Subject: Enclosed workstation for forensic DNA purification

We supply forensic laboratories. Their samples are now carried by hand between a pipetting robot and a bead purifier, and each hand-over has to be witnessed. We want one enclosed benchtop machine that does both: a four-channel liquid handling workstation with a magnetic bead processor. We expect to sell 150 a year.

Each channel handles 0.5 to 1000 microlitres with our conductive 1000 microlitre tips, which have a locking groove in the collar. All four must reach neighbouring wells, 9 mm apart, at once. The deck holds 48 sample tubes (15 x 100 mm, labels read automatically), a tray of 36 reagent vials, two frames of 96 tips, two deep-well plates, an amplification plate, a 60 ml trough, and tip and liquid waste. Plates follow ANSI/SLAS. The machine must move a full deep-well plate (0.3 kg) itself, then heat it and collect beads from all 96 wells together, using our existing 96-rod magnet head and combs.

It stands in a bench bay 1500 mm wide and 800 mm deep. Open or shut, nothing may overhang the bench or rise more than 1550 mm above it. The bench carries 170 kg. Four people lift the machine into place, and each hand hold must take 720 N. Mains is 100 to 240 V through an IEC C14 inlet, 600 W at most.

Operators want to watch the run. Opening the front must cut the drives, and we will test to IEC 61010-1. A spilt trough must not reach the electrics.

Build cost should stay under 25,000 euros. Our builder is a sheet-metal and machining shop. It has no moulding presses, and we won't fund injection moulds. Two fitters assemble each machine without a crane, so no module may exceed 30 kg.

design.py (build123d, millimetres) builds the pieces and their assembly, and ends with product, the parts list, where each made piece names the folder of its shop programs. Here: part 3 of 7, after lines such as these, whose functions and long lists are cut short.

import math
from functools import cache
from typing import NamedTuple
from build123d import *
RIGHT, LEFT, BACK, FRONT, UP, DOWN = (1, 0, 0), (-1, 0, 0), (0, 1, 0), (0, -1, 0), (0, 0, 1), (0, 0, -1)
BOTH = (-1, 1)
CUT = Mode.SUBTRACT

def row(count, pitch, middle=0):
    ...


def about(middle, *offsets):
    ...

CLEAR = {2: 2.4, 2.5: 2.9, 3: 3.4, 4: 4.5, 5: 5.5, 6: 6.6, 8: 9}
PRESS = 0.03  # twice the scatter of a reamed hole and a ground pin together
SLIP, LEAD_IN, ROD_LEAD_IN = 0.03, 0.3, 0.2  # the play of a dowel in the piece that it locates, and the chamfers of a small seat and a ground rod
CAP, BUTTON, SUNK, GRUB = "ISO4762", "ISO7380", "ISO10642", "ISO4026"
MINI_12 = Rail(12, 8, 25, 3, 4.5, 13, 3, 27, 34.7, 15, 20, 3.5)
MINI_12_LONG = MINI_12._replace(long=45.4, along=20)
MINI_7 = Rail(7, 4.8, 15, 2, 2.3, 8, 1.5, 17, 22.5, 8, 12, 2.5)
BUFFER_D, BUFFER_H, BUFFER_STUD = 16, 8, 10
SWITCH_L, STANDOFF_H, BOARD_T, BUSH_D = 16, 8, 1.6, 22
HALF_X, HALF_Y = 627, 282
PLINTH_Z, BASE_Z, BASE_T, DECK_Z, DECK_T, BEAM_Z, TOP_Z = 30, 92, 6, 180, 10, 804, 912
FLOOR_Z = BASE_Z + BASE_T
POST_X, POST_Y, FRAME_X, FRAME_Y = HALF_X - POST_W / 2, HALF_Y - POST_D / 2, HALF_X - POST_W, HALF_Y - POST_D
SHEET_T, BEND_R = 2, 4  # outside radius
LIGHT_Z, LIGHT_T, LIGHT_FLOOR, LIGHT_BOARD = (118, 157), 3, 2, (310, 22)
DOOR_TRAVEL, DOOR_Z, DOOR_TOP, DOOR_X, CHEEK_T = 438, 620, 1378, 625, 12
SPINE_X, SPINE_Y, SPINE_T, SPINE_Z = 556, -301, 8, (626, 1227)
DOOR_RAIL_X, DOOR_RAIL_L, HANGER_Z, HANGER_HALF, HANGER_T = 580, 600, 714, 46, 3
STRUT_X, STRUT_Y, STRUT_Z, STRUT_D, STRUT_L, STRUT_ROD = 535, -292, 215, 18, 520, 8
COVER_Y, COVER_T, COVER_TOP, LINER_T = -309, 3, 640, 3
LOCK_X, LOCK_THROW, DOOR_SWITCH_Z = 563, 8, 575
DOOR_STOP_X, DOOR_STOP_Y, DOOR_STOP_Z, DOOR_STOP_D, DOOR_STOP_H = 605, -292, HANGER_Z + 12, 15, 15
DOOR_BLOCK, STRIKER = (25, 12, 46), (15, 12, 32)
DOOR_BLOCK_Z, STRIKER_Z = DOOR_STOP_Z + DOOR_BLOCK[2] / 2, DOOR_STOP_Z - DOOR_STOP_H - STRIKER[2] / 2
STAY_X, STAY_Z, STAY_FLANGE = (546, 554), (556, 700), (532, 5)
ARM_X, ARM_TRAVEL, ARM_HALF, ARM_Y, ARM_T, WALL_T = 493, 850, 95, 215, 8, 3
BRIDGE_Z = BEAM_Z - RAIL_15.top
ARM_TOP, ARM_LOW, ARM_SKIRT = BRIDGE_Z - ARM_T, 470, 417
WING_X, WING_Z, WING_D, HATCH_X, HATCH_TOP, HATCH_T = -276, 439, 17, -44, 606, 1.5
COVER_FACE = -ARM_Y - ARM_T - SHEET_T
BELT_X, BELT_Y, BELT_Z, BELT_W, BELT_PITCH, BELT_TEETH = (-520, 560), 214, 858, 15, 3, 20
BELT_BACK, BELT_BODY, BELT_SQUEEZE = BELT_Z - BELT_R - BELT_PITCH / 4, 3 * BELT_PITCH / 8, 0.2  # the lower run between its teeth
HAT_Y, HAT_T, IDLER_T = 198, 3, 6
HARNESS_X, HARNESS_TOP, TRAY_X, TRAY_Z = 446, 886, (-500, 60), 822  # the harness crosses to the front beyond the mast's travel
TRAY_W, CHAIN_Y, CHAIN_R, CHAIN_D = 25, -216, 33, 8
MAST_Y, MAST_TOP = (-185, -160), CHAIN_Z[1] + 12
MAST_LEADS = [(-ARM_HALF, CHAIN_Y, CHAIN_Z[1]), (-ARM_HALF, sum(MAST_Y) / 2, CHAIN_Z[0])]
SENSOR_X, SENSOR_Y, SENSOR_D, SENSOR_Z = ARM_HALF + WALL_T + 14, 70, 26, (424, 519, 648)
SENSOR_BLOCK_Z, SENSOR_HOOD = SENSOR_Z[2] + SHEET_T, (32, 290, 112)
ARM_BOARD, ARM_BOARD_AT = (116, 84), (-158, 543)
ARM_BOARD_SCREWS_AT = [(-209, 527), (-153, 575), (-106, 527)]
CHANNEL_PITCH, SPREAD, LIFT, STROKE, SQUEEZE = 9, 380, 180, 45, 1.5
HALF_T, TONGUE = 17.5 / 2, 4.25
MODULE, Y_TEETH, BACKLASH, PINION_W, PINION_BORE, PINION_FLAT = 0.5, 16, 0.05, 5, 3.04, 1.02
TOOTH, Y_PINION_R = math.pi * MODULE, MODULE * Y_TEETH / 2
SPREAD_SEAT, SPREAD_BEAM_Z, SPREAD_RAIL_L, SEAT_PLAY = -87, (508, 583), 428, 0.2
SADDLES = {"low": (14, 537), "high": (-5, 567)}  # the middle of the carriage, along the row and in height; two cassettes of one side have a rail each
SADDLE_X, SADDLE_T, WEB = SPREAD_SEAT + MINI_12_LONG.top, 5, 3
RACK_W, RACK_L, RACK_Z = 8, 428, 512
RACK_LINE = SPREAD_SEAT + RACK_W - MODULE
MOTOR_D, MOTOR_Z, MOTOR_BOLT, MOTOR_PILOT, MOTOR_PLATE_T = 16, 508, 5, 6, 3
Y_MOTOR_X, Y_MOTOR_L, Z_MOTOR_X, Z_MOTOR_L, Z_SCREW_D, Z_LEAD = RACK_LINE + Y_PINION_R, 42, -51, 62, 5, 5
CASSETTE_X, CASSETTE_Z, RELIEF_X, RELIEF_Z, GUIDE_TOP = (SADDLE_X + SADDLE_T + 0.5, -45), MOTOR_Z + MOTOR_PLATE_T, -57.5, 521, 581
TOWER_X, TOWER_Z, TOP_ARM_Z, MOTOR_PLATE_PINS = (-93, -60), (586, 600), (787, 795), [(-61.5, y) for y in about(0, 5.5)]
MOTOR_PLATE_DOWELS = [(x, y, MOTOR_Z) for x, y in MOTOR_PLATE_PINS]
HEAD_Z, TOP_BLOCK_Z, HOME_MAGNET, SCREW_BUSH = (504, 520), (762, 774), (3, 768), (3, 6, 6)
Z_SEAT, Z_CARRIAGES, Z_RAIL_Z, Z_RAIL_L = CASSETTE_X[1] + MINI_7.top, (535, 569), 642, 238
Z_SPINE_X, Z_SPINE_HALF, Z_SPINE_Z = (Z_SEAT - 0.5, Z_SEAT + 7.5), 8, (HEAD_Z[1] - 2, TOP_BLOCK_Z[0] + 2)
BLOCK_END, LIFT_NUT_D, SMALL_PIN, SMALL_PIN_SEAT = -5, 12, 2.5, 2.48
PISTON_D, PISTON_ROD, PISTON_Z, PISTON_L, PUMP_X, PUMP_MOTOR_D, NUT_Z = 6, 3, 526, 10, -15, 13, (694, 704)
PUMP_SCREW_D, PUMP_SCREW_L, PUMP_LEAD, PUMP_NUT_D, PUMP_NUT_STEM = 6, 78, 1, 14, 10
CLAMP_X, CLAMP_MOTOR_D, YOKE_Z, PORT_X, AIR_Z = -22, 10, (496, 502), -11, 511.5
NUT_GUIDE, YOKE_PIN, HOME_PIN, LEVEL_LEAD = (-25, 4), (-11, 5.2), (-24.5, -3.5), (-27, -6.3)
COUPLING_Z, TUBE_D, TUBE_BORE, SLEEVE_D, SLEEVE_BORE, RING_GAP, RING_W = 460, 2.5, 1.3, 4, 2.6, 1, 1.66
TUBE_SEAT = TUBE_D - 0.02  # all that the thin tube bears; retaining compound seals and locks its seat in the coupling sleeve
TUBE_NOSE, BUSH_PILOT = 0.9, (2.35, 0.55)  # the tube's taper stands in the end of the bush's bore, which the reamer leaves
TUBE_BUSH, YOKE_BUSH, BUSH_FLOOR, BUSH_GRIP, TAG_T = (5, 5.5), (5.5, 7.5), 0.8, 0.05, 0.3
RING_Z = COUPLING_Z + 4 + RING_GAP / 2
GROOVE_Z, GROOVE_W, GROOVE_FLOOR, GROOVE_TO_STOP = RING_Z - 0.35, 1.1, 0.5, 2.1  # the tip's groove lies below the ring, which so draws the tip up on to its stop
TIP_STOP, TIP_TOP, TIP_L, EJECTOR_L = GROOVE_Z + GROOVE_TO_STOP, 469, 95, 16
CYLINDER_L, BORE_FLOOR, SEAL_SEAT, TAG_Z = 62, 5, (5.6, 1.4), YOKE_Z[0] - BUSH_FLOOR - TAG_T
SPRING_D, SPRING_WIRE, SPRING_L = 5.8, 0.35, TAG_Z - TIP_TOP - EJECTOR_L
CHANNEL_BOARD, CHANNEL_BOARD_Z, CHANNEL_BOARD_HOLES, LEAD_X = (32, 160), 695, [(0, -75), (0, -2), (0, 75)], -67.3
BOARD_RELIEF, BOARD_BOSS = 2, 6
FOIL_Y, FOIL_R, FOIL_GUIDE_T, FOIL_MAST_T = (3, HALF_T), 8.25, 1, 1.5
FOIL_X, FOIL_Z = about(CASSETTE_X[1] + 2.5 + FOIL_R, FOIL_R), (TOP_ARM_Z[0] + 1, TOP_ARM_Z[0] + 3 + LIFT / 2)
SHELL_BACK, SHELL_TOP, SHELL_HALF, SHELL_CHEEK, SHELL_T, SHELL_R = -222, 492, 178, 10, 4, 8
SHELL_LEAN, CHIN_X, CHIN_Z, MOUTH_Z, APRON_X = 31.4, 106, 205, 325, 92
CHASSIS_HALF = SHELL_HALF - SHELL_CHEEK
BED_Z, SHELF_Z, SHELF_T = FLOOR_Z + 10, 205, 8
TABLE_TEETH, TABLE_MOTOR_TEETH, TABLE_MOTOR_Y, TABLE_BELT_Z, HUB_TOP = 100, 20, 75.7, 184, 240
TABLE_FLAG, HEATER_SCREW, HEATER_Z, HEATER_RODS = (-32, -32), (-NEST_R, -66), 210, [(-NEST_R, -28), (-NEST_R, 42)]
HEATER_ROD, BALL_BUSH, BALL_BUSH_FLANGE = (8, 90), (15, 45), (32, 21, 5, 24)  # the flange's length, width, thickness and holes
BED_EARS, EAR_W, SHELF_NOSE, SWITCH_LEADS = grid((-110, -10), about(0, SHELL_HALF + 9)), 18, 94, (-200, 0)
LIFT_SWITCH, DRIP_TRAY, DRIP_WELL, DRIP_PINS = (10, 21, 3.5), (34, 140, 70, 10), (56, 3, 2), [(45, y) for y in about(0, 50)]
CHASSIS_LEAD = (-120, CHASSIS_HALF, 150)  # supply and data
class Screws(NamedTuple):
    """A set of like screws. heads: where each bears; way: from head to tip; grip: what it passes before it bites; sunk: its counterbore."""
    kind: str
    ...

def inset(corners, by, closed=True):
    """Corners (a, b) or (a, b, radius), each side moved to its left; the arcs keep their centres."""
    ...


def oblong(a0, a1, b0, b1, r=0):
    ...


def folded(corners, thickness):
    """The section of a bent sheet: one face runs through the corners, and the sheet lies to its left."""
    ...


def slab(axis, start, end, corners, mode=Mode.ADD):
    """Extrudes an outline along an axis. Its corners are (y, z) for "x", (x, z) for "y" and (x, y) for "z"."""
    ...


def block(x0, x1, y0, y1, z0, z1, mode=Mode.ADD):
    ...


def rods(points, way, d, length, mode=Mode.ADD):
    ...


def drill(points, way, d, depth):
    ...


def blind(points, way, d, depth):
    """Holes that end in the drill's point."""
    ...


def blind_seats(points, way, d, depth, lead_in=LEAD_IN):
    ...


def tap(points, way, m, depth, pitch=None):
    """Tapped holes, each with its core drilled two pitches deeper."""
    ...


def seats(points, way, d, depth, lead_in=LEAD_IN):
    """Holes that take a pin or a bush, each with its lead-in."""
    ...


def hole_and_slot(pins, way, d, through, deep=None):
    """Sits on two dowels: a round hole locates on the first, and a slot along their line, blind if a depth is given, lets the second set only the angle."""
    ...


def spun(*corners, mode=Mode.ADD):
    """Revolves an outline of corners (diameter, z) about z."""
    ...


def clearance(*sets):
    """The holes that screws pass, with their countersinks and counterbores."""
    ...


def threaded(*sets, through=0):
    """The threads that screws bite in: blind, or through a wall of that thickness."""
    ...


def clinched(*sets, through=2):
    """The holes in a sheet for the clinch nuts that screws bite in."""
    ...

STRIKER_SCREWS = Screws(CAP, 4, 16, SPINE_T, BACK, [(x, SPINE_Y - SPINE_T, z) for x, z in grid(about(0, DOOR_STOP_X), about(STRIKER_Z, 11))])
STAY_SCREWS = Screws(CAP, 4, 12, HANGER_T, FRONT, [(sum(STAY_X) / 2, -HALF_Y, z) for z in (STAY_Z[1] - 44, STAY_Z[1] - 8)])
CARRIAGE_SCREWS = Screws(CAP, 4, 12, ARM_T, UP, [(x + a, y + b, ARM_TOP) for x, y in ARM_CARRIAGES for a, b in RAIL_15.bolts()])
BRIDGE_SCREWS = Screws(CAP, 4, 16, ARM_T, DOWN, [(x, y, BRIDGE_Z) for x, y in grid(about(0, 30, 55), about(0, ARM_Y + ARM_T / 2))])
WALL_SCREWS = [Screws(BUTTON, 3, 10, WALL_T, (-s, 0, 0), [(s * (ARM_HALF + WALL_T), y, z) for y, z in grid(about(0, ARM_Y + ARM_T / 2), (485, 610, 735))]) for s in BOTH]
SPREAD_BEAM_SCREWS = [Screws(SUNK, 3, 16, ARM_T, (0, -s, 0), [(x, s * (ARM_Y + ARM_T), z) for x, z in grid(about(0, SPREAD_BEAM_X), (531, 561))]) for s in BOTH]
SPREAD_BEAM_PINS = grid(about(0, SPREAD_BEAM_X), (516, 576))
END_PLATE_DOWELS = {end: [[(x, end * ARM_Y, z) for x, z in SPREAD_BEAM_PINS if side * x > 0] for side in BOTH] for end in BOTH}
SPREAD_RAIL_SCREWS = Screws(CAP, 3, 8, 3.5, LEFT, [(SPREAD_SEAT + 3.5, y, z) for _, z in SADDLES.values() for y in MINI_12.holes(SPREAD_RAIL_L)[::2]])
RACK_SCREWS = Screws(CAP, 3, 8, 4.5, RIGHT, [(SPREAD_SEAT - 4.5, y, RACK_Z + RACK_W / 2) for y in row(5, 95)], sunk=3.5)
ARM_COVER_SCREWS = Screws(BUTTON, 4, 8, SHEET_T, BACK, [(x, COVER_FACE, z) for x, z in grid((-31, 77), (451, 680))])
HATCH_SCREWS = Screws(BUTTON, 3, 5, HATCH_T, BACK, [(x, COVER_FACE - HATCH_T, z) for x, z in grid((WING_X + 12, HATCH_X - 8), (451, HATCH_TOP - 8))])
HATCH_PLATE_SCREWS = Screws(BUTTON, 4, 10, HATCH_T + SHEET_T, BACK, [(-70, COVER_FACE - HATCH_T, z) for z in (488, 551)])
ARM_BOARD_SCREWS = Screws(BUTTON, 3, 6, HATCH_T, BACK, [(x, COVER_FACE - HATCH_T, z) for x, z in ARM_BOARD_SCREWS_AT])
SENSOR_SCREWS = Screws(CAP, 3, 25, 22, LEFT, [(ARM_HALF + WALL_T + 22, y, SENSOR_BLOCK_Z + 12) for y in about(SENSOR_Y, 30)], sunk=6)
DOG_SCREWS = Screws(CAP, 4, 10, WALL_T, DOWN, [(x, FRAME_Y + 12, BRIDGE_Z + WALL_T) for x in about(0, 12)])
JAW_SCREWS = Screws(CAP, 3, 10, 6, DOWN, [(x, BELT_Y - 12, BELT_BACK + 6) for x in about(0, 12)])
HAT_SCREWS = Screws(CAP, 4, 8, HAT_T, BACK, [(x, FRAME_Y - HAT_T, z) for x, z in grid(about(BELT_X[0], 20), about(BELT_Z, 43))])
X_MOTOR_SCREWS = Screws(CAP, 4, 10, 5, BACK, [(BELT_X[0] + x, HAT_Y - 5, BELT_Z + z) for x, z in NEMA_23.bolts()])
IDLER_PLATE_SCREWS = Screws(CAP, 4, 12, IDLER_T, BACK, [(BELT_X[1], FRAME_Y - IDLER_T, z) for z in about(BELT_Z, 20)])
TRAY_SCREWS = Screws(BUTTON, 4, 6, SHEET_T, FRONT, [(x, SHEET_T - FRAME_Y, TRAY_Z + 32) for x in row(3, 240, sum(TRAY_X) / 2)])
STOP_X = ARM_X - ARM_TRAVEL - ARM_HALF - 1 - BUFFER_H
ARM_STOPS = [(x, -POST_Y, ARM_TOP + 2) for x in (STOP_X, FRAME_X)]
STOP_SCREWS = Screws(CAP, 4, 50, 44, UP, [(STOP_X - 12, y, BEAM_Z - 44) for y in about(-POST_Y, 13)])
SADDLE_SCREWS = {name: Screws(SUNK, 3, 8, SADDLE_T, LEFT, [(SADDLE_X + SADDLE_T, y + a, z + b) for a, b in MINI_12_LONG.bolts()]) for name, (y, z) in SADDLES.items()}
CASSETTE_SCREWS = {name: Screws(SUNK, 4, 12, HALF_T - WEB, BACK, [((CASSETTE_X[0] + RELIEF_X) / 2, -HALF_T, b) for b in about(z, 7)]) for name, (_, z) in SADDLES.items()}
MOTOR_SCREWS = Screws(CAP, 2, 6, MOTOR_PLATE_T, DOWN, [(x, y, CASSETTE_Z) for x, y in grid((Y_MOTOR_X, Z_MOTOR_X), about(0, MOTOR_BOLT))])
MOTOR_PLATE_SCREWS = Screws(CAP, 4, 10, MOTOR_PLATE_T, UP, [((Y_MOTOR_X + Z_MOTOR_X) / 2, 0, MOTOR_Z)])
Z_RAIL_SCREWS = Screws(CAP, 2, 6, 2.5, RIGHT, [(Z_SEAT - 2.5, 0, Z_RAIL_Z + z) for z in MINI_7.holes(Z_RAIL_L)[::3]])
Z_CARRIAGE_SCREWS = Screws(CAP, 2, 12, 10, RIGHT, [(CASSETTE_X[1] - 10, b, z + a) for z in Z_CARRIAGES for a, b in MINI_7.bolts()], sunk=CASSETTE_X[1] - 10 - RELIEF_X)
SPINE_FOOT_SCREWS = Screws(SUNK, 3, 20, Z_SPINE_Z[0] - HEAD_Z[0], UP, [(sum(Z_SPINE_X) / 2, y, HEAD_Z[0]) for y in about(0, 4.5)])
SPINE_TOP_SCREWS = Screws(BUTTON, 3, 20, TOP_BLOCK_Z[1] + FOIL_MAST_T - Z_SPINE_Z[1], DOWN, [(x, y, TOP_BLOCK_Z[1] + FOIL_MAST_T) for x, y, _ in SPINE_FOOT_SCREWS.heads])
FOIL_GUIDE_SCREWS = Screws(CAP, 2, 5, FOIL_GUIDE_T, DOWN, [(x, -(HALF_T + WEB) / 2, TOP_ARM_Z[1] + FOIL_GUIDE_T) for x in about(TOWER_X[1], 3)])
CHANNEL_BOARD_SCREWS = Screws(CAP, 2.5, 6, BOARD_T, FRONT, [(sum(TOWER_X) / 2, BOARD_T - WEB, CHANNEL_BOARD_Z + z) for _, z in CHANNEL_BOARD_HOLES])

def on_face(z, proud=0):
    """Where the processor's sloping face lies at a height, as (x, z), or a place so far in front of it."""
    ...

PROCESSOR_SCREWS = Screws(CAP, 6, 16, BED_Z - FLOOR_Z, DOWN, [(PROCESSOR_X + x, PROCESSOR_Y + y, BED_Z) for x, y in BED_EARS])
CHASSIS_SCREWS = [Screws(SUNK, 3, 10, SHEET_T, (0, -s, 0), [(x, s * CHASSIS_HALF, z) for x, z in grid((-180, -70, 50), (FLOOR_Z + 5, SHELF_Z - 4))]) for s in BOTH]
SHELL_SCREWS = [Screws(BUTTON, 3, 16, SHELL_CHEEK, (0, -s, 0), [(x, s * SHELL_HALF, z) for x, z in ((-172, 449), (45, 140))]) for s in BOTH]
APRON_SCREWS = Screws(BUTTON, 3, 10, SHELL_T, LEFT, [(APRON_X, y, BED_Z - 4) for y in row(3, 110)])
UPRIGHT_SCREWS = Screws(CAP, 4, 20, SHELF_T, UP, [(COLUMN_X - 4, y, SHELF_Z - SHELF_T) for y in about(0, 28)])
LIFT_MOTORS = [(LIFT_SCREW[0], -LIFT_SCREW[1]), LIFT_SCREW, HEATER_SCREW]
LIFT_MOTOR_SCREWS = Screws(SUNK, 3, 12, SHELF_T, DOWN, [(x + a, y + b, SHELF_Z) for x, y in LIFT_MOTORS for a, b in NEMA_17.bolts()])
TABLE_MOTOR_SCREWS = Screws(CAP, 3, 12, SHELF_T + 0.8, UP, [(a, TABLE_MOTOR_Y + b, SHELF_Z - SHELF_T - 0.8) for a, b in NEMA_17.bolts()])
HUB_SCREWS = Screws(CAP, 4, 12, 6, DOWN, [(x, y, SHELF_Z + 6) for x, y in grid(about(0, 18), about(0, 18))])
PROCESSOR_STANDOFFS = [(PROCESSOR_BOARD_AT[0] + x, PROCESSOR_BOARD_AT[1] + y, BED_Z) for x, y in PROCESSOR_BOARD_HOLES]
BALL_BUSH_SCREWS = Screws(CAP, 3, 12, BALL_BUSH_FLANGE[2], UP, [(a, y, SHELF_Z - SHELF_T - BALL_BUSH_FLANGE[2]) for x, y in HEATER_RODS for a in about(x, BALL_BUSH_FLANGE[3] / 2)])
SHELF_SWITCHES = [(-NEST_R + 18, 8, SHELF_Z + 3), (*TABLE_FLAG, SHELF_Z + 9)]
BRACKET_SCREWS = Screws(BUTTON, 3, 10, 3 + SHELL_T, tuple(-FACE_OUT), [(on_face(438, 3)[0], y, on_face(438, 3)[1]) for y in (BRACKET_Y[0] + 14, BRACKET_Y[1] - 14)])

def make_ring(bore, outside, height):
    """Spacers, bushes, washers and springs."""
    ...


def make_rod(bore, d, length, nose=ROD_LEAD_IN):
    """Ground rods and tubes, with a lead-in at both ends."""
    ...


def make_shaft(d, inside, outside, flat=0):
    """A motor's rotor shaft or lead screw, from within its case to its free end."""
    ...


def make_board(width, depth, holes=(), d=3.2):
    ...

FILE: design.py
def make_door_striker():
    """It rises with the spine, and meets the buffer."""
    wide, deep, high = STRIKER
    with BuildPart() as part:
        block(*about(DOOR_STOP_X, wide / 2), SPINE_Y, SPINE_Y + deep, *about(STRIKER_Z, high / 2))
        threaded(STRIKER_SCREWS, through=deep)
    return part.part


def make_switch_stay():
    """Reaches down from the hanger, between gas spring and spine; it carries the door switch, and holds the top of the strut cover."""
    (inner, outer), (edge, thick) = STAY_X, STAY_FLANGE
    with BuildPart() as part:
        slab("z", *STAY_Z, [(edge, COVER_Y), (outer, COVER_Y), (outer, -HALF_Y - HANGER_T), (inner, -HALF_Y - HANGER_T), (inner, COVER_Y + thick), (edge, COVER_Y + thick)])
        threaded(STAY_SCREWS)
        threaded(DOOR_SWITCH_SCREWS, through=thick)
    return part.part


def make_strut_tube():
    with BuildPart() as part:
        spun((0, -8), (6, -8), (6, 0), (STRUT_D, 0, 3), (STRUT_D, STRUT_L, 2), (STRUT_ROD + 0.1, STRUT_L), (STRUT_ROD + 0.1, 20), (0, 20))
    return part.part


def make_strut_rod():
    long = SPINE_Z[1] - STRUT_Z - STRUT_L + 40
    with BuildPart() as part:
        spun((0, -long), (STRUT_ROD, -long), (STRUT_ROD, 0), (6, 0), (6, 6), (0, 6))
    return part.part


def make_lock():
    with BuildPart() as part:
        spun((6.1, 6), (12, 6), (12, 0), (22, 0), (22, -42), (0, -42), (0, -24), (6.1, -24))
    return part.part


def make_lock_bolt():
    return make_shaft(6, 20, 15)


DOOR_SWITCH_SCREWS = Screws(CAP, 3, 12, 5 + COVER_T, BACK, [(540, COVER_Y - COVER_T - 5, z) for z in about(DOOR_SWITCH_Z, 11)])
DOOR_KEY_SCREWS = Screws(CAP, 3, 10, 5, BACK, [(SPINE_X + 8.5, SPINE_Y - SPINE_T - 5, z + DOOR_TRAVEL) for _, _, z in DOOR_SWITCH_SCREWS.heads])


def make_door_switch():
    """A coded proximity contact that reads the shut door."""
    with BuildPart() as part:
        slab("y", COVER_Y - COVER_T - 5, COVER_Y - COVER_T, oblong(528, 552, *about(DOOR_SWITCH_Z, 18), 2))
        slab("y", COVER_Y - COVER_T - 8, COVER_Y - COVER_T, oblong(528, 552, *about(DOOR_SWITCH_Z, 6), 1))
        clearance(DOOR_SWITCH_SCREWS)
    return part.part

def make_door_key():
    """The switch's coded actuator, 6 from it when the door is shut."""
    face, z = SPINE_Y - SPINE_T, DOOR_SWITCH_Z + DOOR_TRAVEL
    with BuildPart() as part:
        slab("y", face - 5, face, oblong(SPINE_X + 2, SPINE_X + 15, *about(z, 18), 2))
        slab("y", face - 8, face, oblong(SPINE_X + 2, SPINE_X + 15, *about(z, 6), 1))
        clearance(DOOR_KEY_SCREWS)
    return part.part


# ---------------------------------------------------------------- arm drive

def make_motor_hat():
    low, high = about(BELT_Z, 35)
    with BuildPart() as part:
        slab("x", *about(BELT_X[0], 32), folded([(FRAME_Y - HAT_T, high + 17), (FRAME_Y - HAT_T, high, 3), (HAT_Y, high, 6), (HAT_Y, low, 6), (FRAME_Y - HAT_T, low, 3), (FRAME_Y - HAT_T, low - 17)], HAT_T))
        drill([(BELT_X[0], HAT_Y, BELT_Z)], BACK, 38.5, HAT_T)
        clinched(X_MOTOR_SCREWS, through=HAT_T)
        clearance(HAT_SCREWS)
    return part.part


def make_idler_plate():
    """Its slots tension the belt."""
    x, wall = BELT_X[1], (FRAME_Y - IDLER_T, FRAME_Y)
    with BuildPart() as part:
        slab("y", *wall, oblong(*about(x, 18), *about(BELT_Z, 32), 4))
        for _, _, z in IDLER_PLATE_SCREWS.heads:
            slab("y", *wall, oblong(*about(x, 8), *about(z, 2.3), 2.3), CUT)
        drill([(x, FRAME_Y, BELT_Z)], FRONT, 5, IDLER_T)
    return part.part


def make_idler_stud():
    with BuildPart() as part:
        spun((0, -5.5), (5, -5.5), (5, 0), (11, 0), (11, 2.8), (7.95, 2.8), (7.95, 21.2), (11, 21.2), (11, 24), (0, 24))
        with BuildSketch(Plane.XY.offset(24)):
            RegularPolygon(2, 6, major_radius=False)
        extrude(amount=-2.5, mode=CUT)
    return part.part


def make_belt_dog():
    """Reaches from the rear bridge up to the belt's lower run."""
    top, back = BELT_BACK, FRAME_Y - 3
    with BuildPart() as part:
        slab("x", -20, 20, folded([(BELT_Y - 18, top - WALL_T), (back - WALL_T, top - WALL_T, 3), (back - WALL_T, BRIDGE_Z, 6), (FRAME_Y + 18, BRIDGE_Z)], WALL_T))
        clearance(DOG_SCREWS)
        drill([(x, y, top) for x, y, _ in JAW_SCREWS.heads], DOWN, 3, WALL_T)
    return part.part


def make_belt_jaw():
    """Squeezes the belt on the dog, and takes eleven of its HTD 3M teeth in its grooves."""
    low, land, top = BELT_BACK, BELT_BACK + BELT_BODY - BELT_SQUEEZE, JAW_SCREWS.heads[0][2]
    with BuildPart() as part:
        block(-20, 20, BELT_Y - 16, BELT_Y + 8, low, top)
        block(-20, 20, BELT_Y - 8.5, BELT_Y + 8, low, land, CUT)
        for x in row(11, BELT_PITCH):
            slab("z", low, land + 1.3, oblong(*about(x, 1), BELT_Y - 8.5, BELT_Y + 10, 0.9), CUT)
        clearance(JAW_SCREWS)
    return part.part


def make_stop_block():
    with BuildPart() as part:
        block(STOP_X - 25, STOP_X, *about(-POST_Y, 20), BEAM_Z - 44, BEAM_Z)
        clearance(STOP_SCREWS)
        tap(ARM_STOPS[:1], LEFT, 4, BUFFER_STUD + 1.5)
        drill([(STOP_X, -POST_Y, BEAM_Z - 24)], LEFT, 5, 25)
    return part.part


def make_chain_tray():
    with BuildPart() as part:
        slab("x", *TRAY_X, folded([(-FRAME_Y, TRAY_Z + 42), (-FRAME_Y, TRAY_Z, BEND_R), (TRAY_W - FRAME_Y, TRAY_Z, BEND_R), (TRAY_W - FRAME_Y, TRAY_Z + 14)], SHEET_T))
        clearance(TRAY_SCREWS)
    return part.part


# ---------------------------------------------------------------- arm

def bridge(end):
    with BuildPart() as part:
        slab("z", ARM_TOP, BRIDGE_Z, oblong(*about(0, ARM_HALF + 1), end * (ARM_Y - 0.5), end * (POST_Y + 19), 2))
        clearance(CARRIAGE_SCREWS, BRIDGE_SCREWS)
        threaded(DOG_SCREWS, through=ARM_T)
    return part.part


def make_bridge():
    return bridge(1)


def end_plate_holes(end):
    """Two dowels locate each spread beam in both end plates."""
    clearance(*SPREAD_BEAM_SCREWS)
    for pins in END_PLATE_DOWELS[end]:
        hole_and_slot(pins, (0, end, 0), 3 + SLIP, ARM_T)
    threaded(BRIDGE_SCREWS, *WALL_SCREWS)


def make_front_plate():
    wall = -ARM_Y - ARM_T, -ARM_Y
    with BuildPart() as part:
        slab("y", *wall, [(-99, ARM_SKIRT, 2), (ARM_HALF, ARM_SKIRT), (ARM_HALF, ARM_TOP), (-ARM_HALF, ARM_TOP), (-ARM_HALF, WING_Z - 2), (-99, WING_Z - 2, 2)])
        slab("y", *wall, oblong(-45, 45, 480, 650, 15), CUT)
        end_plate_holes(-1)
        threaded(ARM_COVER_SCREWS, HATCH_PLATE_SCREWS, through=ARM_T)
        drill([(x, -ARM_Y, z) for x, _, z in HATCH_SCREWS.heads], FRONT, 7, ARM_T)  # room for the clinch nuts
    return part.part


def make_rear_plate():
    wall = ARM_Y, ARM_Y + ARM_T
    with BuildPart() as part:
        slab("y", *wall, oblong(-ARM_HALF, ARM_HALF, ARM_SKIRT, ARM_TOP))
        slab("y", *wall, oblong(-45, 45, 480, 700, 15), CUT)
        end_plate_holes(1)
    return part.part


def wall_outline(low, mast=()):
    end = ARM_Y + ARM_T
    return [(-end, low, 3), (end, low, 3), (end, ARM_TOP - 1), *mast, (-end, ARM_TOP - 1)]


def make_left_wall():
    """Its mast takes the moving end of the cable chain."""
    foot, head, chin = ARM_TOP - 1, CHAIN_Y - 11, MAST_TOP - 24
    mast = [(MAST_Y[1], foot, 10), (MAST_Y[1], MAST_TOP, 5), (head, MAST_TOP, 5), (head, chin, 5), (MAST_Y[0], chin, 10), (MAST_Y[0], foot, 10)]
    with BuildPart() as part:
        slab("x", -ARM_HALF - WALL_T, -ARM_HALF, wall_outline(ARM_LOW, mast))
        clearance(*WALL_SCREWS)
        drill(MAST_LEADS, LEFT, 14, WALL_T)
    return part.part


def make_right_wall():
    with BuildPart() as part:
        slab("x", ARM_HALF, ARM_HALF + WALL_T, wall_outline(ARM_SKIRT))
        clearance(*WALL_SCREWS)
        threaded(SENSOR_SCREWS, through=WALL_T)
    return part.part


def make_sensor_block():
    x = ARM_HALF + WALL_T
    with BuildPart() as part:
        block(x, x + 28, *about(SENSOR_Y, 42), SENSOR_BLOCK_Z, SENSOR_BLOCK_Z + 25)
        clearance(SENSOR_SCREWS)
        drill([(SENSOR_X, SENSOR_Y, SENSOR_BLOCK_Z)], UP, 12, 25)
    return part.part


def make_sensor_hood():
    """Hides the sensor's block and lead; the sensor's shoulder clamps it."""
    (deep, long, high), x, z = SENSOR_HOOD, ARM_HALF + WALL_T, SENSOR_Z[2]
    with BuildPart() as part:
        slab("y", *about(SENSOR_Y, long / 2), folded([(x, z), (x + deep, z, BEND_R), (x + deep, z + high)], SHEET_T))
        drill([(SENSOR_X, SENSOR_Y, z)], UP, 12.4, SHEET_T)
    return part.part


def make_labware_sensor():
    """An ultrasonic sensor with its sound tube; it hangs from z = 0."""
    tip, nose, _ = [z - SENSOR_Z[2] for z in SENSOR_Z]
    with BuildPart() as part:
        spun((0, 20), (12, 20), (12, 0), (SENSOR_D, 0), (SENSOR_D, nose, 1.5), (13, nose), (13, nose - 10), (9, nose - 10), (9, tip), (6, tip), (6, nose), (0, nose))
    return part.part


def make_arm_cover():
    back = COVER_FACE + WING_D
    with BuildPart() as part:
        slab("y", COVER_FACE, COVER_FACE + SHEET_T, [(WING_X + BEND_R, WING_Z), (ARM_HALF + WALL_T, WING_Z), (ARM_HALF + WALL_T, ARM_TOP - 1), (WING_X + 28, ARM_TOP - 1, 5), (WING_X + 28, 690, 5), (WING_X + BEND_R, 690)])
        slab("z", WING_Z, 690, folded([(WING_X, back), (WING_X, COVER_FACE, BEND_R), (WING_X + 20, COVER_FACE)], SHEET_T))
        slab("y", COVER_FACE, COVER_FACE + SHEET_T, oblong(*about(ARM_BOARD_AT[0], 62), *about(ARM_BOARD_AT[1], 46), 5), CUT)
        clearance(ARM_COVER_SCREWS, HATCH_PLATE_SCREWS)
        clinched(HATCH_SCREWS)
    return part.part


def make_arm_hatch():
    with BuildPart() as part:
        slab("y", COVER_FACE - HATCH_T, COVER_FACE, oblong(WING_X + BEND_R, HATCH_X, WING_Z, HATCH_TOP, 3))
        clearance(HATCH_SCREWS, HATCH_PLATE_SCREWS, ARM_BOARD_SCREWS)
    return part.part


def make_arm_plate():
    """The white maker's plate high on the cover."""
    with BuildPart() as part:
        slab("y", COVER_FACE - 2, COVER_FACE, oblong(-115, -38, 692, ARM_TOP - 2, 8))
    return part.part


def make_board_post():
    with BuildPart() as part:
        with BuildSketch():
            RegularPolygon(2.75, 6, major_radius=False)
            Circle(1.5, mode=CUT)
        extrude(amount=10)
    return part.part


def make_spread_beam():
    """Two rails and the rack lie in its seats, each on the lower shoulder."""
    face = SPREAD_SEAT + 1
    with BuildPart() as part:
        block(-ARM_HALF, face, -ARM_Y, ARM_Y, *SPREAD_BEAM_Z)
        for low, wide in [(RACK_Z, RACK_W), *[(z - MINI_12.width / 2, MINI_12.width) for _, z in SADDLES.values()]]:
            block(SPREAD_SEAT, face, -ARM_Y, ARM_Y, low, low + wide + SEAT_PLAY, CUT)
        clearance(RACK_SCREWS)
        threaded(SPREAD_RAIL_SCREWS, through=SPREAD_SEAT + ARM_HALF)
        threaded(*SPREAD_BEAM_SCREWS)
        for end in BOTH:
            blind_seats([(x, end * ARM_Y, z) for x, z in SPREAD_BEAM_PINS if x < 0], (0, -end, 0), 3 - PRESS, 8.5)
    return part.part


def saddle(name):
    """Lies on a carriage; its tongue takes the cassette, which comes off after two screws."""
    (y, z), half = SADDLES[name], MINI_12_LONG.wide / 2
    with BuildPart() as part:
        block(SADDLE_X, SADDLE_X + SADDLE_T, min(y - 16, -HALF_T), y + 16, *about(z, half))
        block(SADDLE_X, RELIEF_X, -HALF_T, -WEB, *about(z, half))
        clearance(SADDLE_SCREWS[name], CASSETTE_SCREWS[name])
    return part.part


def make_low_saddle():
    return saddle("low")


def make_high_saddle():
    return saddle("high")


def tooth_gaps(middles, line):
    """The gaps of a rack of 20 degrees, as one outline of corners (along, up) that closes above the teeth."""
    slope, half = math.tan(math.radians(20)), TOOTH / 4 + BACKLASH / 2
    root, tip = -1.25 * MODULE, 1.2 * MODULE
    corners = [(at + s * (half + h * slope), line + h) for at in middles for s, h in ((-1, tip), (-1, root), (1, root), (1, tip))]
    return [*corners, (corners[-1][0], line + 1), (corners[0][0], line + 1)]


Y_GAPS = row(271, TOOTH)


def make_rack():
    with BuildPart() as part:
        block(SPREAD_SEAT, SPREAD_SEAT + RACK_W, *about(0, RACK_L / 2), RACK_Z, RACK_Z + RACK_W)
        slab("z", RACK_Z, RACK_Z + RACK_W, [(x, y) for y, x in tooth_gaps(Y_GAPS, RACK_LINE)], CUT)
        threaded(RACK_SCREWS)
    return part.part


def make_home_strip():
    """Tells a channel in which half of the row it stands; its inner end is the home of the spread."""
    with BuildPart() as part:
        block(-ARM_HALF, 1.2 - ARM_HALF, -RACK_L / 2, 0, *about(CHANNEL_BOARD_Z, 5))
    return part.part


# ---------------------------------------------------------------- channel

def d_bore():
    """Fits the gearmotors' D shaft 3 x 2.5."""
    with BuildSketch(mode=Mode.PRIVATE) as bore:
        Circle(PINION_BORE / 2)
        with Locations((PINION_FLAT, 0)):
            Rectangle(PINION_BORE, PINION_BORE, align=(Align.MIN, Align.CENTER), mode=CUT)
    return bore.face()


def pinion(teeth):
    """A spur pinion with involute flanks of 20 degrees; a tooth, and the flat in its bore, point along +x."""
    pitch, angle = MODULE * teeth / 2, math.radians(20)
    base, root, tip = pitch * math.cos(angle), pitch - 1.25 * MODULE, pitch + MODULE

    def flank(r, side):
        roll = math.acos(min(base / r, 1))
        turn = (TOOTH / 2 - BACKLASH) / (2 * pitch) + math.tan(angle) - angle - math.tan(roll) + roll
        return Vector(r * math.cos(turn), side * r * math.sin(turn))

    def foot(side):
        return Vector(root - 0.1, flank(base, side).Y)

    with BuildPart() as part:
        with BuildSketch():
            Circle(root)
            with BuildSketch(mode=Mode.PRIVATE) as tooth:
                with BuildLine():
                    for side in BOTH:
                        Line(foot(side), flank(base, side))
                        ThreePointArc(flank(base, side), flank((base + tip) / 2, side), flank(tip, side))
                    Line(flank(tip, -1), flank(tip, 1))
                    Line(foot(-1), foot(1))
                make_face()
            with PolarLocations(0, teeth):
                add(tooth.face())
            add(d_bore(), mode=CUT)
        extrude(amount=PINION_W)
    return part.part


def make_pinion_blank(teeth):
    with BuildPart() as part:
        rods([(0, 0, 0)], UP, MODULE * (teeth + 2), PINION_W)
    return part.part


def make_y_pinion():
    return pinion(Y_TEETH)


def make_cassette():
    """Carries both motors below, the lift's two carriages on its face, and the board and the screw's top bearing on its tower."""
    (back, face), (outer, inner), (low, top), step = CASSETTE_X, TOWER_X, TOP_ARM_Z, Z_MOTOR_X - 5
    with BuildPart() as part:
        slab("y", -HALF_T, HALF_T, [(back, CASSETTE_Z), (step - 2, CASSETTE_Z), (step + 2, CASSETTE_Z + 3, 5), (face, CASSETTE_Z + 3), (face, GUIDE_TOP), (inner, GUIDE_TOP, 1.5),
                                     (inner, low, 3), (face, low), (face, top), (outer, top), (outer, TOWER_Z[0]), (back, TOWER_Z[0], 3)])
        slab("y", -HALF_T, -WEB, oblong(back - 10, RELIEF_X, RELIEF_Z, TOWER_Z[0] - 1, 2.5), CUT)  # takes the saddle's tongue
        slab("y", WEB, HALF_T, [(outer, CASSETTE_Z - 5), (LEAD_X + 1.3, CASSETTE_Z - 5), (LEAD_X + 1.3, RELIEF_Z), (RELIEF_X, RELIEF_Z, 2.5), (RELIEF_X, TOWER_Z[1]), (outer, TOWER_Z[1])], CUT)  # the motors' leads
        block(outer, inner, -WEB, HALF_T, TOWER_Z[1], top, CUT)  # the board, which lies on three bosses and is clear everywhere else
        block(inner, RELIEF_X + 1, -WEB, HALF_T, TOWER_Z[1], low, CUT)  # the arm's fillet ends with the tower's web
        block(outer, inner, -WEB - BOARD_RELIEF, -WEB, *about(CHANNEL_BOARD_Z, CHANNEL_BOARD[1] / 2 + 9), CUT)
        rods([(x, -WEB, z) for x, _, z in CHANNEL_BOARD_SCREWS.heads], FRONT, BOARD_BOSS, BOARD_RELIEF)
        drill([(Z_MOTOR_X, 0, GUIDE_TOP)], DOWN, Z_SCREW_D + 2, GUIDE_TOP - CASSETTE_Z)
        seats([(Z_MOTOR_X, 0, top)], DOWN, SCREW_BUSH[1], top - low)  # H7, for a bush that is sold oversize
        blind_seats([(x, y, CASSETTE_Z) for x, y in MOTOR_PLATE_PINS], UP, SMALL_PIN_SEAT, 5)
        clearance(Z_CARRIAGE_SCREWS)
        threaded(MOTOR_PLATE_SCREWS, FOIL_GUIDE_SCREWS)
        threaded(*CASSETTE_SCREWS.values(), through=2 * WEB)
        threaded(CHANNEL_BOARD_SCREWS, through=HALF_T - WEB)
    return part.part


def make_motor_plate():
    """Both motors hang from it; two dowels locate it under the cassette, and the spread motor's pilot in its reamed hole sets the mesh."""
    (x0, x1), (a, b) = (Y_MOTOR_X - 9.5, Z_MOTOR_X + 8), (LEAD_X - 2.2, LEAD_X + 1.8)
    with BuildPart() as part:
        slab("z", MOTOR_Z, CASSETTE_Z, [(x0, -HALF_T, 2), (x1, -HALF_T, 2), (x1, HALF_T, 2), (b, HALF_T), (b, 4.5, 1), (a, 4.5, 1), (a, HALF_T), (x0, HALF_T, 2)])
        drill([(Y_MOTOR_X, 0, MOTOR_Z)], UP, MOTOR_PILOT, MOTOR_PLATE_T)
        drill([(Z_MOTOR_X, 0, MOTOR_Z)], UP, Z_SCREW_D + 0.5, MOTOR_PLATE_T)
        hole_and_slot(MOTOR_PLATE_DOWELS, UP, SMALL_PIN + SLIP, MOTOR_PLATE_T)
        clearance(MOTOR_SCREWS, MOTOR_PLATE_SCREWS)
    return part.part


def make_screw_bush():
    """Pressed into an H7 seat, its bore closes to H7."""
    bore, d, long = SCREW_BUSH
    return make_ring(bore, d + PRESS, long)


def make_lift_screw():
    """The lift motor's lead screw, with a journal at its far end."""
    thread, end, journal = TOP_ARM_Z[0] - 1 - MOTOR_Z, TOP_ARM_Z[1] - MOTOR_Z, SCREW_BUSH[0] - SLIP
    with BuildPart() as part:
        spun((0, -6), (Z_SCREW_D, -6), (Z_SCREW_D, thread - 1), (journal, thread), (journal, end - LEAD_IN), (journal - 2 * LEAD_IN, end), (0, end))
    return part.part


def preloaded_nut(bore, stem, d):
    """A lead screw's nut on a threaded stem, seated on z = 0. Its two halves are sprung apart, and take up the play."""
    with BuildPart() as part:
        spun((bore, -8), (stem - 1, -8), (stem, -7.5), (stem, 0), (d, 0), (d, 12), (bore, 12))
        for s in BOTH:
            block(*about(0, d / 2), s * (d / 2 - 1), s * d, 0, 5, CUT)
    return part.part


def make_lift_nut():
    """Its drag holds three times a laden lift when the power is off."""
    return preloaded_nut(Z_SCREW_D, 8, LIFT_NUT_D)


def make_lift_spine():
    """Carries the lift's rail against one shoulder of its seat, and joins head block and top block."""
    with BuildPart() as part:
        block(*Z_SPINE_X, *about(0, Z_SPINE_HALF), *Z_SPINE_Z)
        block(Z_SPINE_X[0], Z_SEAT, -MINI_7.width / 2, MINI_7.width / 2 + SEAT_PLAY, *Z_SPINE_Z, CUT)
        threaded(Z_RAIL_SCREWS, SPINE_FOOT_SCREWS, SPINE_TOP_SCREWS)
    return part.part


def make_light_barrier():
    """The home of the piston."""
    (x, y), top = HOME_PIN, NUT_Z[0] - 1.5
    with BuildPart() as part:
        block(Z_SPINE_X[1], x + 5, *about(y, 3.5), top - 9, top)
        block(*about(x, 2), *about(y, 3.5), top - 6.5, top, CUT)
    return part.part


def make_head_block():
    """Joins spine, pump and pipette tube, and leads the air to the pressure sensor."""
    low, top = HEAD_Z
    half = [(Z_SPINE_X[0], HALF_T, 1), (BLOCK_END, HALF_T, 1), (BLOCK_END, TONGUE, 1.5), (TONGUE, TONGUE, 1)]
    with BuildPart() as part:
        slab("z", low, top, half + [(x, -y, r) for x, y, r in reversed(half)])
        block(*Z_SPINE_X, -HALF_T, HALF_T, Z_SPINE_Z[0], top, CUT)
        clearance(SPINE_FOOT_SCREWS)
        tap([(0, 0, top)], DOWN, 5, 7.8)
        drill([(0, 0, top)], DOWN, *SEAL_SEAT)
        drill([(0, 0, low)], UP, 2.2, top - low)
        seats([(0, 0, low)], UP, TUBE_BUSH[0] - PRESS, TUBE_BUSH[1])
        tap([(PORT_X, 0, top)], DOWN, 3, 9)
        drill([(TONGUE, 0, AIR_Z)], LEFT, 2 + SLIP, TONGUE - PORT_X)
        drill([(CLAMP_X, 0, top)], DOWN, CLAMP_MOTOR_D + 0.1, 8)
        drill([(CLAMP_X, 0, top)], DOWN, 3.4, top - low)
        drill([(CLAMP_X, -HALF_T, top - 4)], BACK, 3, HALF_T)
        drill([(*LEVEL_LEAD, top)], DOWN, 2.2, top - low)
        seats([(*YOKE_PIN, low)], UP, 4 + SLIP, top - low)
    return part.part


def make_top_block():
    (low, top), (x, y) = TOP_BLOCK_Z, (LEVEL_LEAD[0], 2.5 - HALF_T)
    with BuildPart() as part:
        slab("z", low, top, [(RELIEF_X, -HALF_T, 1), (x - 1.5, -HALF_T), (x - 1.5, y, 1.5), (x + 3.5, y, 1.5), (x + 3.5, -HALF_T),  # the head's leads lie in the notch
                             (BLOCK_END, -HALF_T, 1), (BLOCK_END, HALF_T, 1), (RELIEF_X, HALF_T, 1)])
        slab("z", low, top, oblong(FOIL_X[0] - 3.5, FOIL_X[0] + 2, FOIL_Y[0] - 1, HALF_T + 3, 1.5), CUT)  # the foil and its guide pass here
        block(Z_SPINE_X[0] - SEAT_PLAY, Z_SPINE_X[1], -HALF_T, HALF_T, low, Z_SPINE_Z[1], CUT)
        clearance(SPINE_TOP_SCREWS)
        drill([(Z_MOTOR_X, 0, top)], DOWN, 8, top - low)
        blind([(RELIEF_X, *HOME_MAGNET)], RIGHT, 3.1, 2)
        drill([(PUMP_X, 0, top)], DOWN, PUMP_MOTOR_D, 8)
        drill([(PUMP_X, 0, top)], DOWN, 6.6, top - low)
        drill([(BLOCK_END, 0, top - 4)], LEFT, 3, 8)
        seats([(*NUT_GUIDE, low)], UP, PISTON_ROD - PRESS, top - low)
    return part.part


def make_foil_guide():
    """The foil is taped over its shoulder, and rolls down its leg, which keeps it from the lead screw."""
    top, face, (a, b) = TOP_ARM_Z[1] + FOIL_GUIDE_T, FOIL_X[0] - 0.5, about(TOWER_X[1], 6)
    with BuildPart() as part:
        slab("y", *FOIL_Y, folded([(face, FOIL_Z[0] - LIFT / 2 - 6), (face, top, 2 * FOIL_GUIDE_T), (b - 2, top)], FOIL_GUIDE_T))
        slab("z", TOP_ARM_Z[1], top, [(a, -HALF_T, 1), (b, -HALF_T, 1), (b, HALF_T), (a, HALF_T, 1)])
        clearance(FOIL_GUIDE_SCREWS)
    return part.part


def make_foil_mast():
    """The foil's moving end is taped to its top; the spine's two screws hold its foot."""
    low, face, (a, b) = TOP_BLOCK_Z[1], FOIL_X[1] + 0.5, about(sum(Z_SPINE_X) / 2, 4.5)
    with BuildPart() as part:
        slab("y", *FOIL_Y, folded([(b - 1, low), (face + FOIL_MAST_T, low, 2 * FOIL_MAST_T), (face + FOIL_MAST_T, FOIL_Z[1] + 4)], FOIL_MAST_T))
        slab("z", low, low + FOIL_MAST_T, [(a, -HALF_T, 1), (b, -HALF_T, 1), (b, HALF_T), (a, HALF_T, 1)])
        clearance(SPINE_TOP_SCREWS)
    return part.part


def make_cylinder():
    top, floor = CYLINDER_L, BORE_FLOOR
    with BuildPart() as part:
        spun((2, -6.5), (4.2, -6.5), (5, -6.1), (5, -1.5), (3.9, -1.5), (3.9, 0), (8, 0), (8, top - 0.3), (7.4, top),
             (PISTON_D + 0.6, top), (PISTON_D, top - 0.5), (PISTON_D, floor), (5.8, floor), (5.8, floor - 0.6), (2, floor - 1.75))
    return part.part


def make_piston():
    d = PISTON_D - 0.06
    with BuildPart() as part:
        spun((0, 0), (d - 0.6, 0), (d, 0.3), (d, 1.5), (4.3, 1.5), (4.3, 2.8), (d, 2.8), (d, PISTON_L - 0.3), (d - 0.6, PISTON_L), (0, PISTON_L))
        seats([(0, 0, PISTON_L)], DOWN, PISTON_ROD - PRESS, 4)
    return part.part


def make_piston_rod():
    """Like every rod, tube and pin of the head, it is pressed home on a floor, or flush on a flat anvil."""
    return make_rod(0, PISTON_ROD, NUT_Z[1] - PISTON_Z - PISTON_L + 4)


def make_nut_guide():
    """Keeps the piston's nut from turning with its screw."""
    return make_rod(0, PISTON_ROD, NUT_GUIDE_L)


NUT_GUIDE_L = TOP_BLOCK_Z[1] - NUT_Z[0] + 3


def make_piston_lead_nut():
    return preloaded_nut(PUMP_SCREW_D, PUMP_NUT_STEM, PUMP_NUT_D)


def make_piston_nut():
    """Joins the screw's preloaded nut, which is set in it with threadlocker, to the piston rod."""
    (x, y), (low, top) = NUT_GUIDE, NUT_Z
    half = [(3.5, 3.5, 3), (PUMP_X + 9, 3.5, 4), (PUMP_X + 5, y + 3, 5), (x - 3, y + 3, 2.5)]
    with BuildPart() as part:
        slab("z", low, top, half + [(a, -b, r) for a, b, r in reversed(half)])
        drill([(PUMP_X, 0, low)], UP, PUMP_NUT_STEM, top - low)
        seats([(x, y, top)], DOWN, PISTON_ROD + 0.2, top - low)
        seats([(0, 0, low)], UP, PISTON_ROD - PRESS, top - low)
        seats([(*HOME_PIN, low)], UP, SMALL_PIN_SEAT, top - low)
    return part.part


def make_pressure_sensor():
    with BuildPart() as part:
        spun((1, -5), (3, -5), (3, 0), (8, 0), (8, 9, 1), (0, 9), (0, 2), (1, 2))
    return part.part


def make_pipette_tube():
    return make_rod(TUBE_BORE, TUBE_D, HEAD_Z[0] + TUBE_BUSH[1] - BUSH_FLOOR - COUPLING_Z, TUBE_NOSE)


def make_tube_bush():
    """With the yoke's bush it insulates the coupling, so that the conductive tip is the electrode that finds the liquid's level."""
    (d, long), (pilot, left), bore, floor = TUBE_BUSH, BUSH_PILOT, TUBE_D - PRESS, TUBE_BUSH[1] - BUSH_FLOOR
    with BuildPart() as part:
        spun((bore + 2 * LEAD_IN, 0), (d, 0), (d, long), (TUBE_BORE, long), (TUBE_BORE, floor), (pilot, floor), (pilot, floor - left), (bore, floor - left), (bore, LEAD_IN))
    return part.part

def make_yoke_bush():
    """The yoke pushes on its flange, and its floor on the squeeze sleeve."""
    (d, flange), bore, long = YOKE_BUSH, SLEEVE_D - 2 * BUSH_GRIP, YOKE_Z[1] - YOKE_Z[0]
    with BuildPart() as part:
        spun((bore + 2 * LEAD_IN, -BUSH_FLOOR), (flange, -BUSH_FLOOR), (flange, 0), (d, 0), (d, long - LEAD_IN), (d - 2 * LEAD_IN, long),
             (SLEEVE_BORE, long), (SLEEVE_BORE, long - BUSH_FLOOR), (bore, long - BUSH_FLOOR), (bore, LEAD_IN - BUSH_FLOOR))
    return part.part


def make_level_tag():
    with BuildPart() as part:
        spun((SLEEVE_D - PRESS, 0), (7, 0), (7, TAG_T), (SLEEVE_D - PRESS, TAG_T))
        block(-9, -3, -1.2, 1.2, 0, TAG_T)
    return part.part


def make_coupling_sleeve():
    with BuildPart() as part:
        spun((TUBE_SEAT, 0), (4.2, 0), (5.2, 1), (5.2, 4), (TUBE_SEAT + 0.3, 4), (TUBE_SEAT, 3.85))
    return part.part


def make_coupling_ring():
    """An O-ring 2.5 x 1.4, squeezed 29% and so swollen 0.19 into the upper flank of the tip's groove; let go, it is no wider than the tip's bore."""
    with BuildPart() as part:
        with BuildSketch(Plane.XZ):
            with Locations(((TUBE_D + RING_W) / 2, 0)):
                SlotOverall(RING_W, RING_GAP)
        revolve(axis=Axis.Z)
    return part.part


SLEEVE_Z = RING_Z + RING_GAP / 2


def make_squeeze_sleeve():
    return make_rod(SLEEVE_BORE, SLEEVE_D, YOKE_Z[1] - BUSH_FLOOR - SLEEVE_Z)


def make_stop_collar():
    """Its end squeezes the coupling ring; the tip's shoulder seats on its step."""
    stop = TIP_STOP - SLEEVE_Z
    with BuildPart() as part:
        spun((SLEEVE_D - PRESS, 0), (5.2, 0), (5.2, stop), (6, stop), (6, 6.5), (SLEEVE_D - PRESS + 2 * LEAD_IN, 6.5), (SLEEVE_D - PRESS, 6.5 - LEAD_IN))
    return part.part


def make_ejector():
    """Its spring pushes it down on to the stop collar, and the tip off, once the ring lets go."""
    with BuildPart() as part:
        spun((6.1, 0), (7.8, 0), (7.8, EJECTOR_L - 0.5), (6.8, EJECTOR_L), (4.3, EJECTOR_L), (4.3, 8.5), (6.1, 8.5))
    return part.part


def make_ejector_spring():
    return make_ring(SPRING_D - 2 * SPRING_WIRE, SPRING_D, SPRING_L)


def make_yoke():
    """Its pin, guided in the head block, takes the screw's leverage off the pipette tube."""
    x, back = YOKE_PIN[0], CLAMP_X - 4
    with BuildPart() as part:
        slab("z", *YOKE_Z, [(back, -4, 4), (4, -4, 4), (4, 4, 4), (x + 6.5, 4, 3.2), (x + 3, HALF_T, 3), (x - 3, HALF_T, 3), (x - 8, 4, 3.2), (back, 4, 4)])
        drill([(CLAMP_X, 0, YOKE_Z[0])], UP, 3, 6)
        seats([(0, 0, YOKE_Z[0])], UP, YOKE_BUSH[0] - PRESS, 6)
        seats([(*YOKE_PIN, YOKE_Z[1])], DOWN, 4 - PRESS, 6)
    return part.part


def make_tip():
    """A conductive 1000 microlitre tip, its rim on z = 0; the groove is 0.2 deep."""
    stop, (low, high), (a, b) = TIP_STOP - TIP_TOP, *[about(GROOVE_Z - TIP_TOP, wide / 2) for wide in (GROOVE_W, GROOVE_FLOOR)]
    with BuildPart() as part:
        spun((6.1, 0), (7.8, 0), (7.8, -9), (6.4, -9), (6, -50), (1.4, -TIP_L), (0.7, -TIP_L), (5, -50), (5.3, -10), (5.3, low), (5.7, a), (5.7, b), (5.3, high), (5.3, stop), (6.1, stop))
    return part.part


def make_channel_board():
    return make_board(*CHANNEL_BOARD, CHANNEL_BOARD_HOLES, 2.7)


def make_arm_board():
    return make_board(*ARM_BOARD, ARM_BOARD_HOLES)


ARM_BOARD_HOLES = [(ARM_BOARD_AT[0] - x, z - ARM_BOARD_AT[1]) for x, z in ARM_BOARD_SCREWS_AT]


def make_indicator_board():
    return make_board(*LIGHT_BOARD)


# ---------------------------------------------------------------- processor

def make_bed():
    """Its four ears stand out through the chassis, and are screwed down from above."""
    half = CHASSIS_HALF - SHEET_T
    with BuildPart() as part:
        slab("z", FLOOR_Z, BED_Z, oblong(SHELL_BACK + 4, APRON_X - SHELL_T, -half, half, 2))
        for x, y in BED_EARS:
            slab("z", FLOOR_Z, BED_Z, oblong(*about(x, EAR_W / 2), 0, y + math.copysign(EAR_W / 2, y), 5))
        drill([(x, y, FLOOR_Z) for x, y in BED_EARS], UP, CLEAR[PROCESSOR_SCREWS.m], PROCESSOR_SCREWS.grip)
        drill(PROCESSOR_STANDOFFS, DOWN, 3, 10)
        threaded(*CHASSIS_SCREWS, APRON_SCREWS)
    return part.part


def make_shelf():
    half, low = CHASSIS_HALF - SHEET_T, SHELF_Z - SHELF_T
    with BuildPart() as part:
        slab("z", low, SHELF_Z, oblong(SHELL_BACK + 4, SHELF_NOSE, -half, half, 2))
        drill([(x, y, low) for x, y in [*LIFT_MOTORS, (0, 0)]], UP, 23, SHELF_T)
        drill([(0, TABLE_MOTOR_Y, low)], UP, 25, SHELF_T)
        drill([(x, y, low) for x, y, _ in TABLE_MOTOR_SCREWS.heads], UP, 5.5, SHELF_T)  # the motor shifts 1.2 each way to tension its belt
        drill([(x, y, low) for x, y in HEATER_RODS], UP, BALL_BUSH[0] + 0.5, SHELF_T)  # the bushes find their places on the rods before they are screwed tight
        drill([(-150, 115, low)], UP, 30, SHELF_T)  # leads
        drill([(*SWITCH_LEADS, low)], UP, 10, SHELF_T)
        drill([(x, y, low) for x, y in DRIP_PINS], UP, 4 - PRESS, SHELF_T)
        drill([(x, y, low) for x, y, _ in SHELF_SWITCHES], UP, 5, SHELF_T)
        clearance(UPRIGHT_SCREWS, LIFT_MOTOR_SCREWS)
        threaded(HUB_SCREWS, BALL_BUSH_SCREWS, through=SHELF_T)
        threaded(*CHASSIS_SCREWS)
    return part.part


def make_chassis():
    top = SHELL_TOP - SHELL_T - 2
    with BuildPart() as part:
        slab("z", FLOOR_Z, top, folded([(59, CHASSIS_HALF), (SHELL_BACK, CHASSIS_HALF, BEND_R), (SHELL_BACK, -CHASSIS_HALF, BEND_R), (59, -CHASSIS_HALF)], SHEET_T))
        slab("y", -CHASSIS_HALF, CHASSIS_HALF, [on_face(CHIN_Z, -22), on_face(top + 20, -22), (90, top + 20)], CUT)
        for x, y in BED_EARS:
            slab("y", 0, y, oblong(*about(x, EAR_W / 2 + 1), BASE_Z, BED_Z + 1, 1), CUT)
        drill([CHASSIS_LEAD], FRONT, BUSH_D, SHEET_T)
        clearance(*CHASSIS_SCREWS)
        clinched(*SHELL_SCREWS)
    return part.part


def make_chassis_rib():
    """Runs beside the near cheek's edge."""
    with BuildPart() as part:
        slab("y", -CHASSIS_HALF - 4, -CHASSIS_HALF, folded(inset([(-190, 335), (-108, 185)], -6, closed=False), 12))
    return part.part


HOOD = [(*on_face(MOUTH_Z),), (*on_face(SHELL_TOP), 24), (SHELL_BACK, SHELL_TOP)]
APRON = [(APRON_X, FLOOR_Z + 2), (APRON_X, 180, 12)]


def make_hood():
    with BuildPart() as part:
        slab("y", -CHASSIS_HALF, CHASSIS_HALF, folded(HOOD, SHELL_T))
        clearance(BRACKET_SCREWS)
    return part.part


def make_apron():
    """It stays on the bed, so that the hood and its cheeks lift straight off after their four screws."""
    with BuildPart() as part:
        slab("y", *about(0, CHASSIS_HALF - 0.3), folded([*APRON, (CHIN_X - 2, CHIN_Z - 3.5)], SHELL_T))
        clearance(APRON_SCREWS)
    return part.part
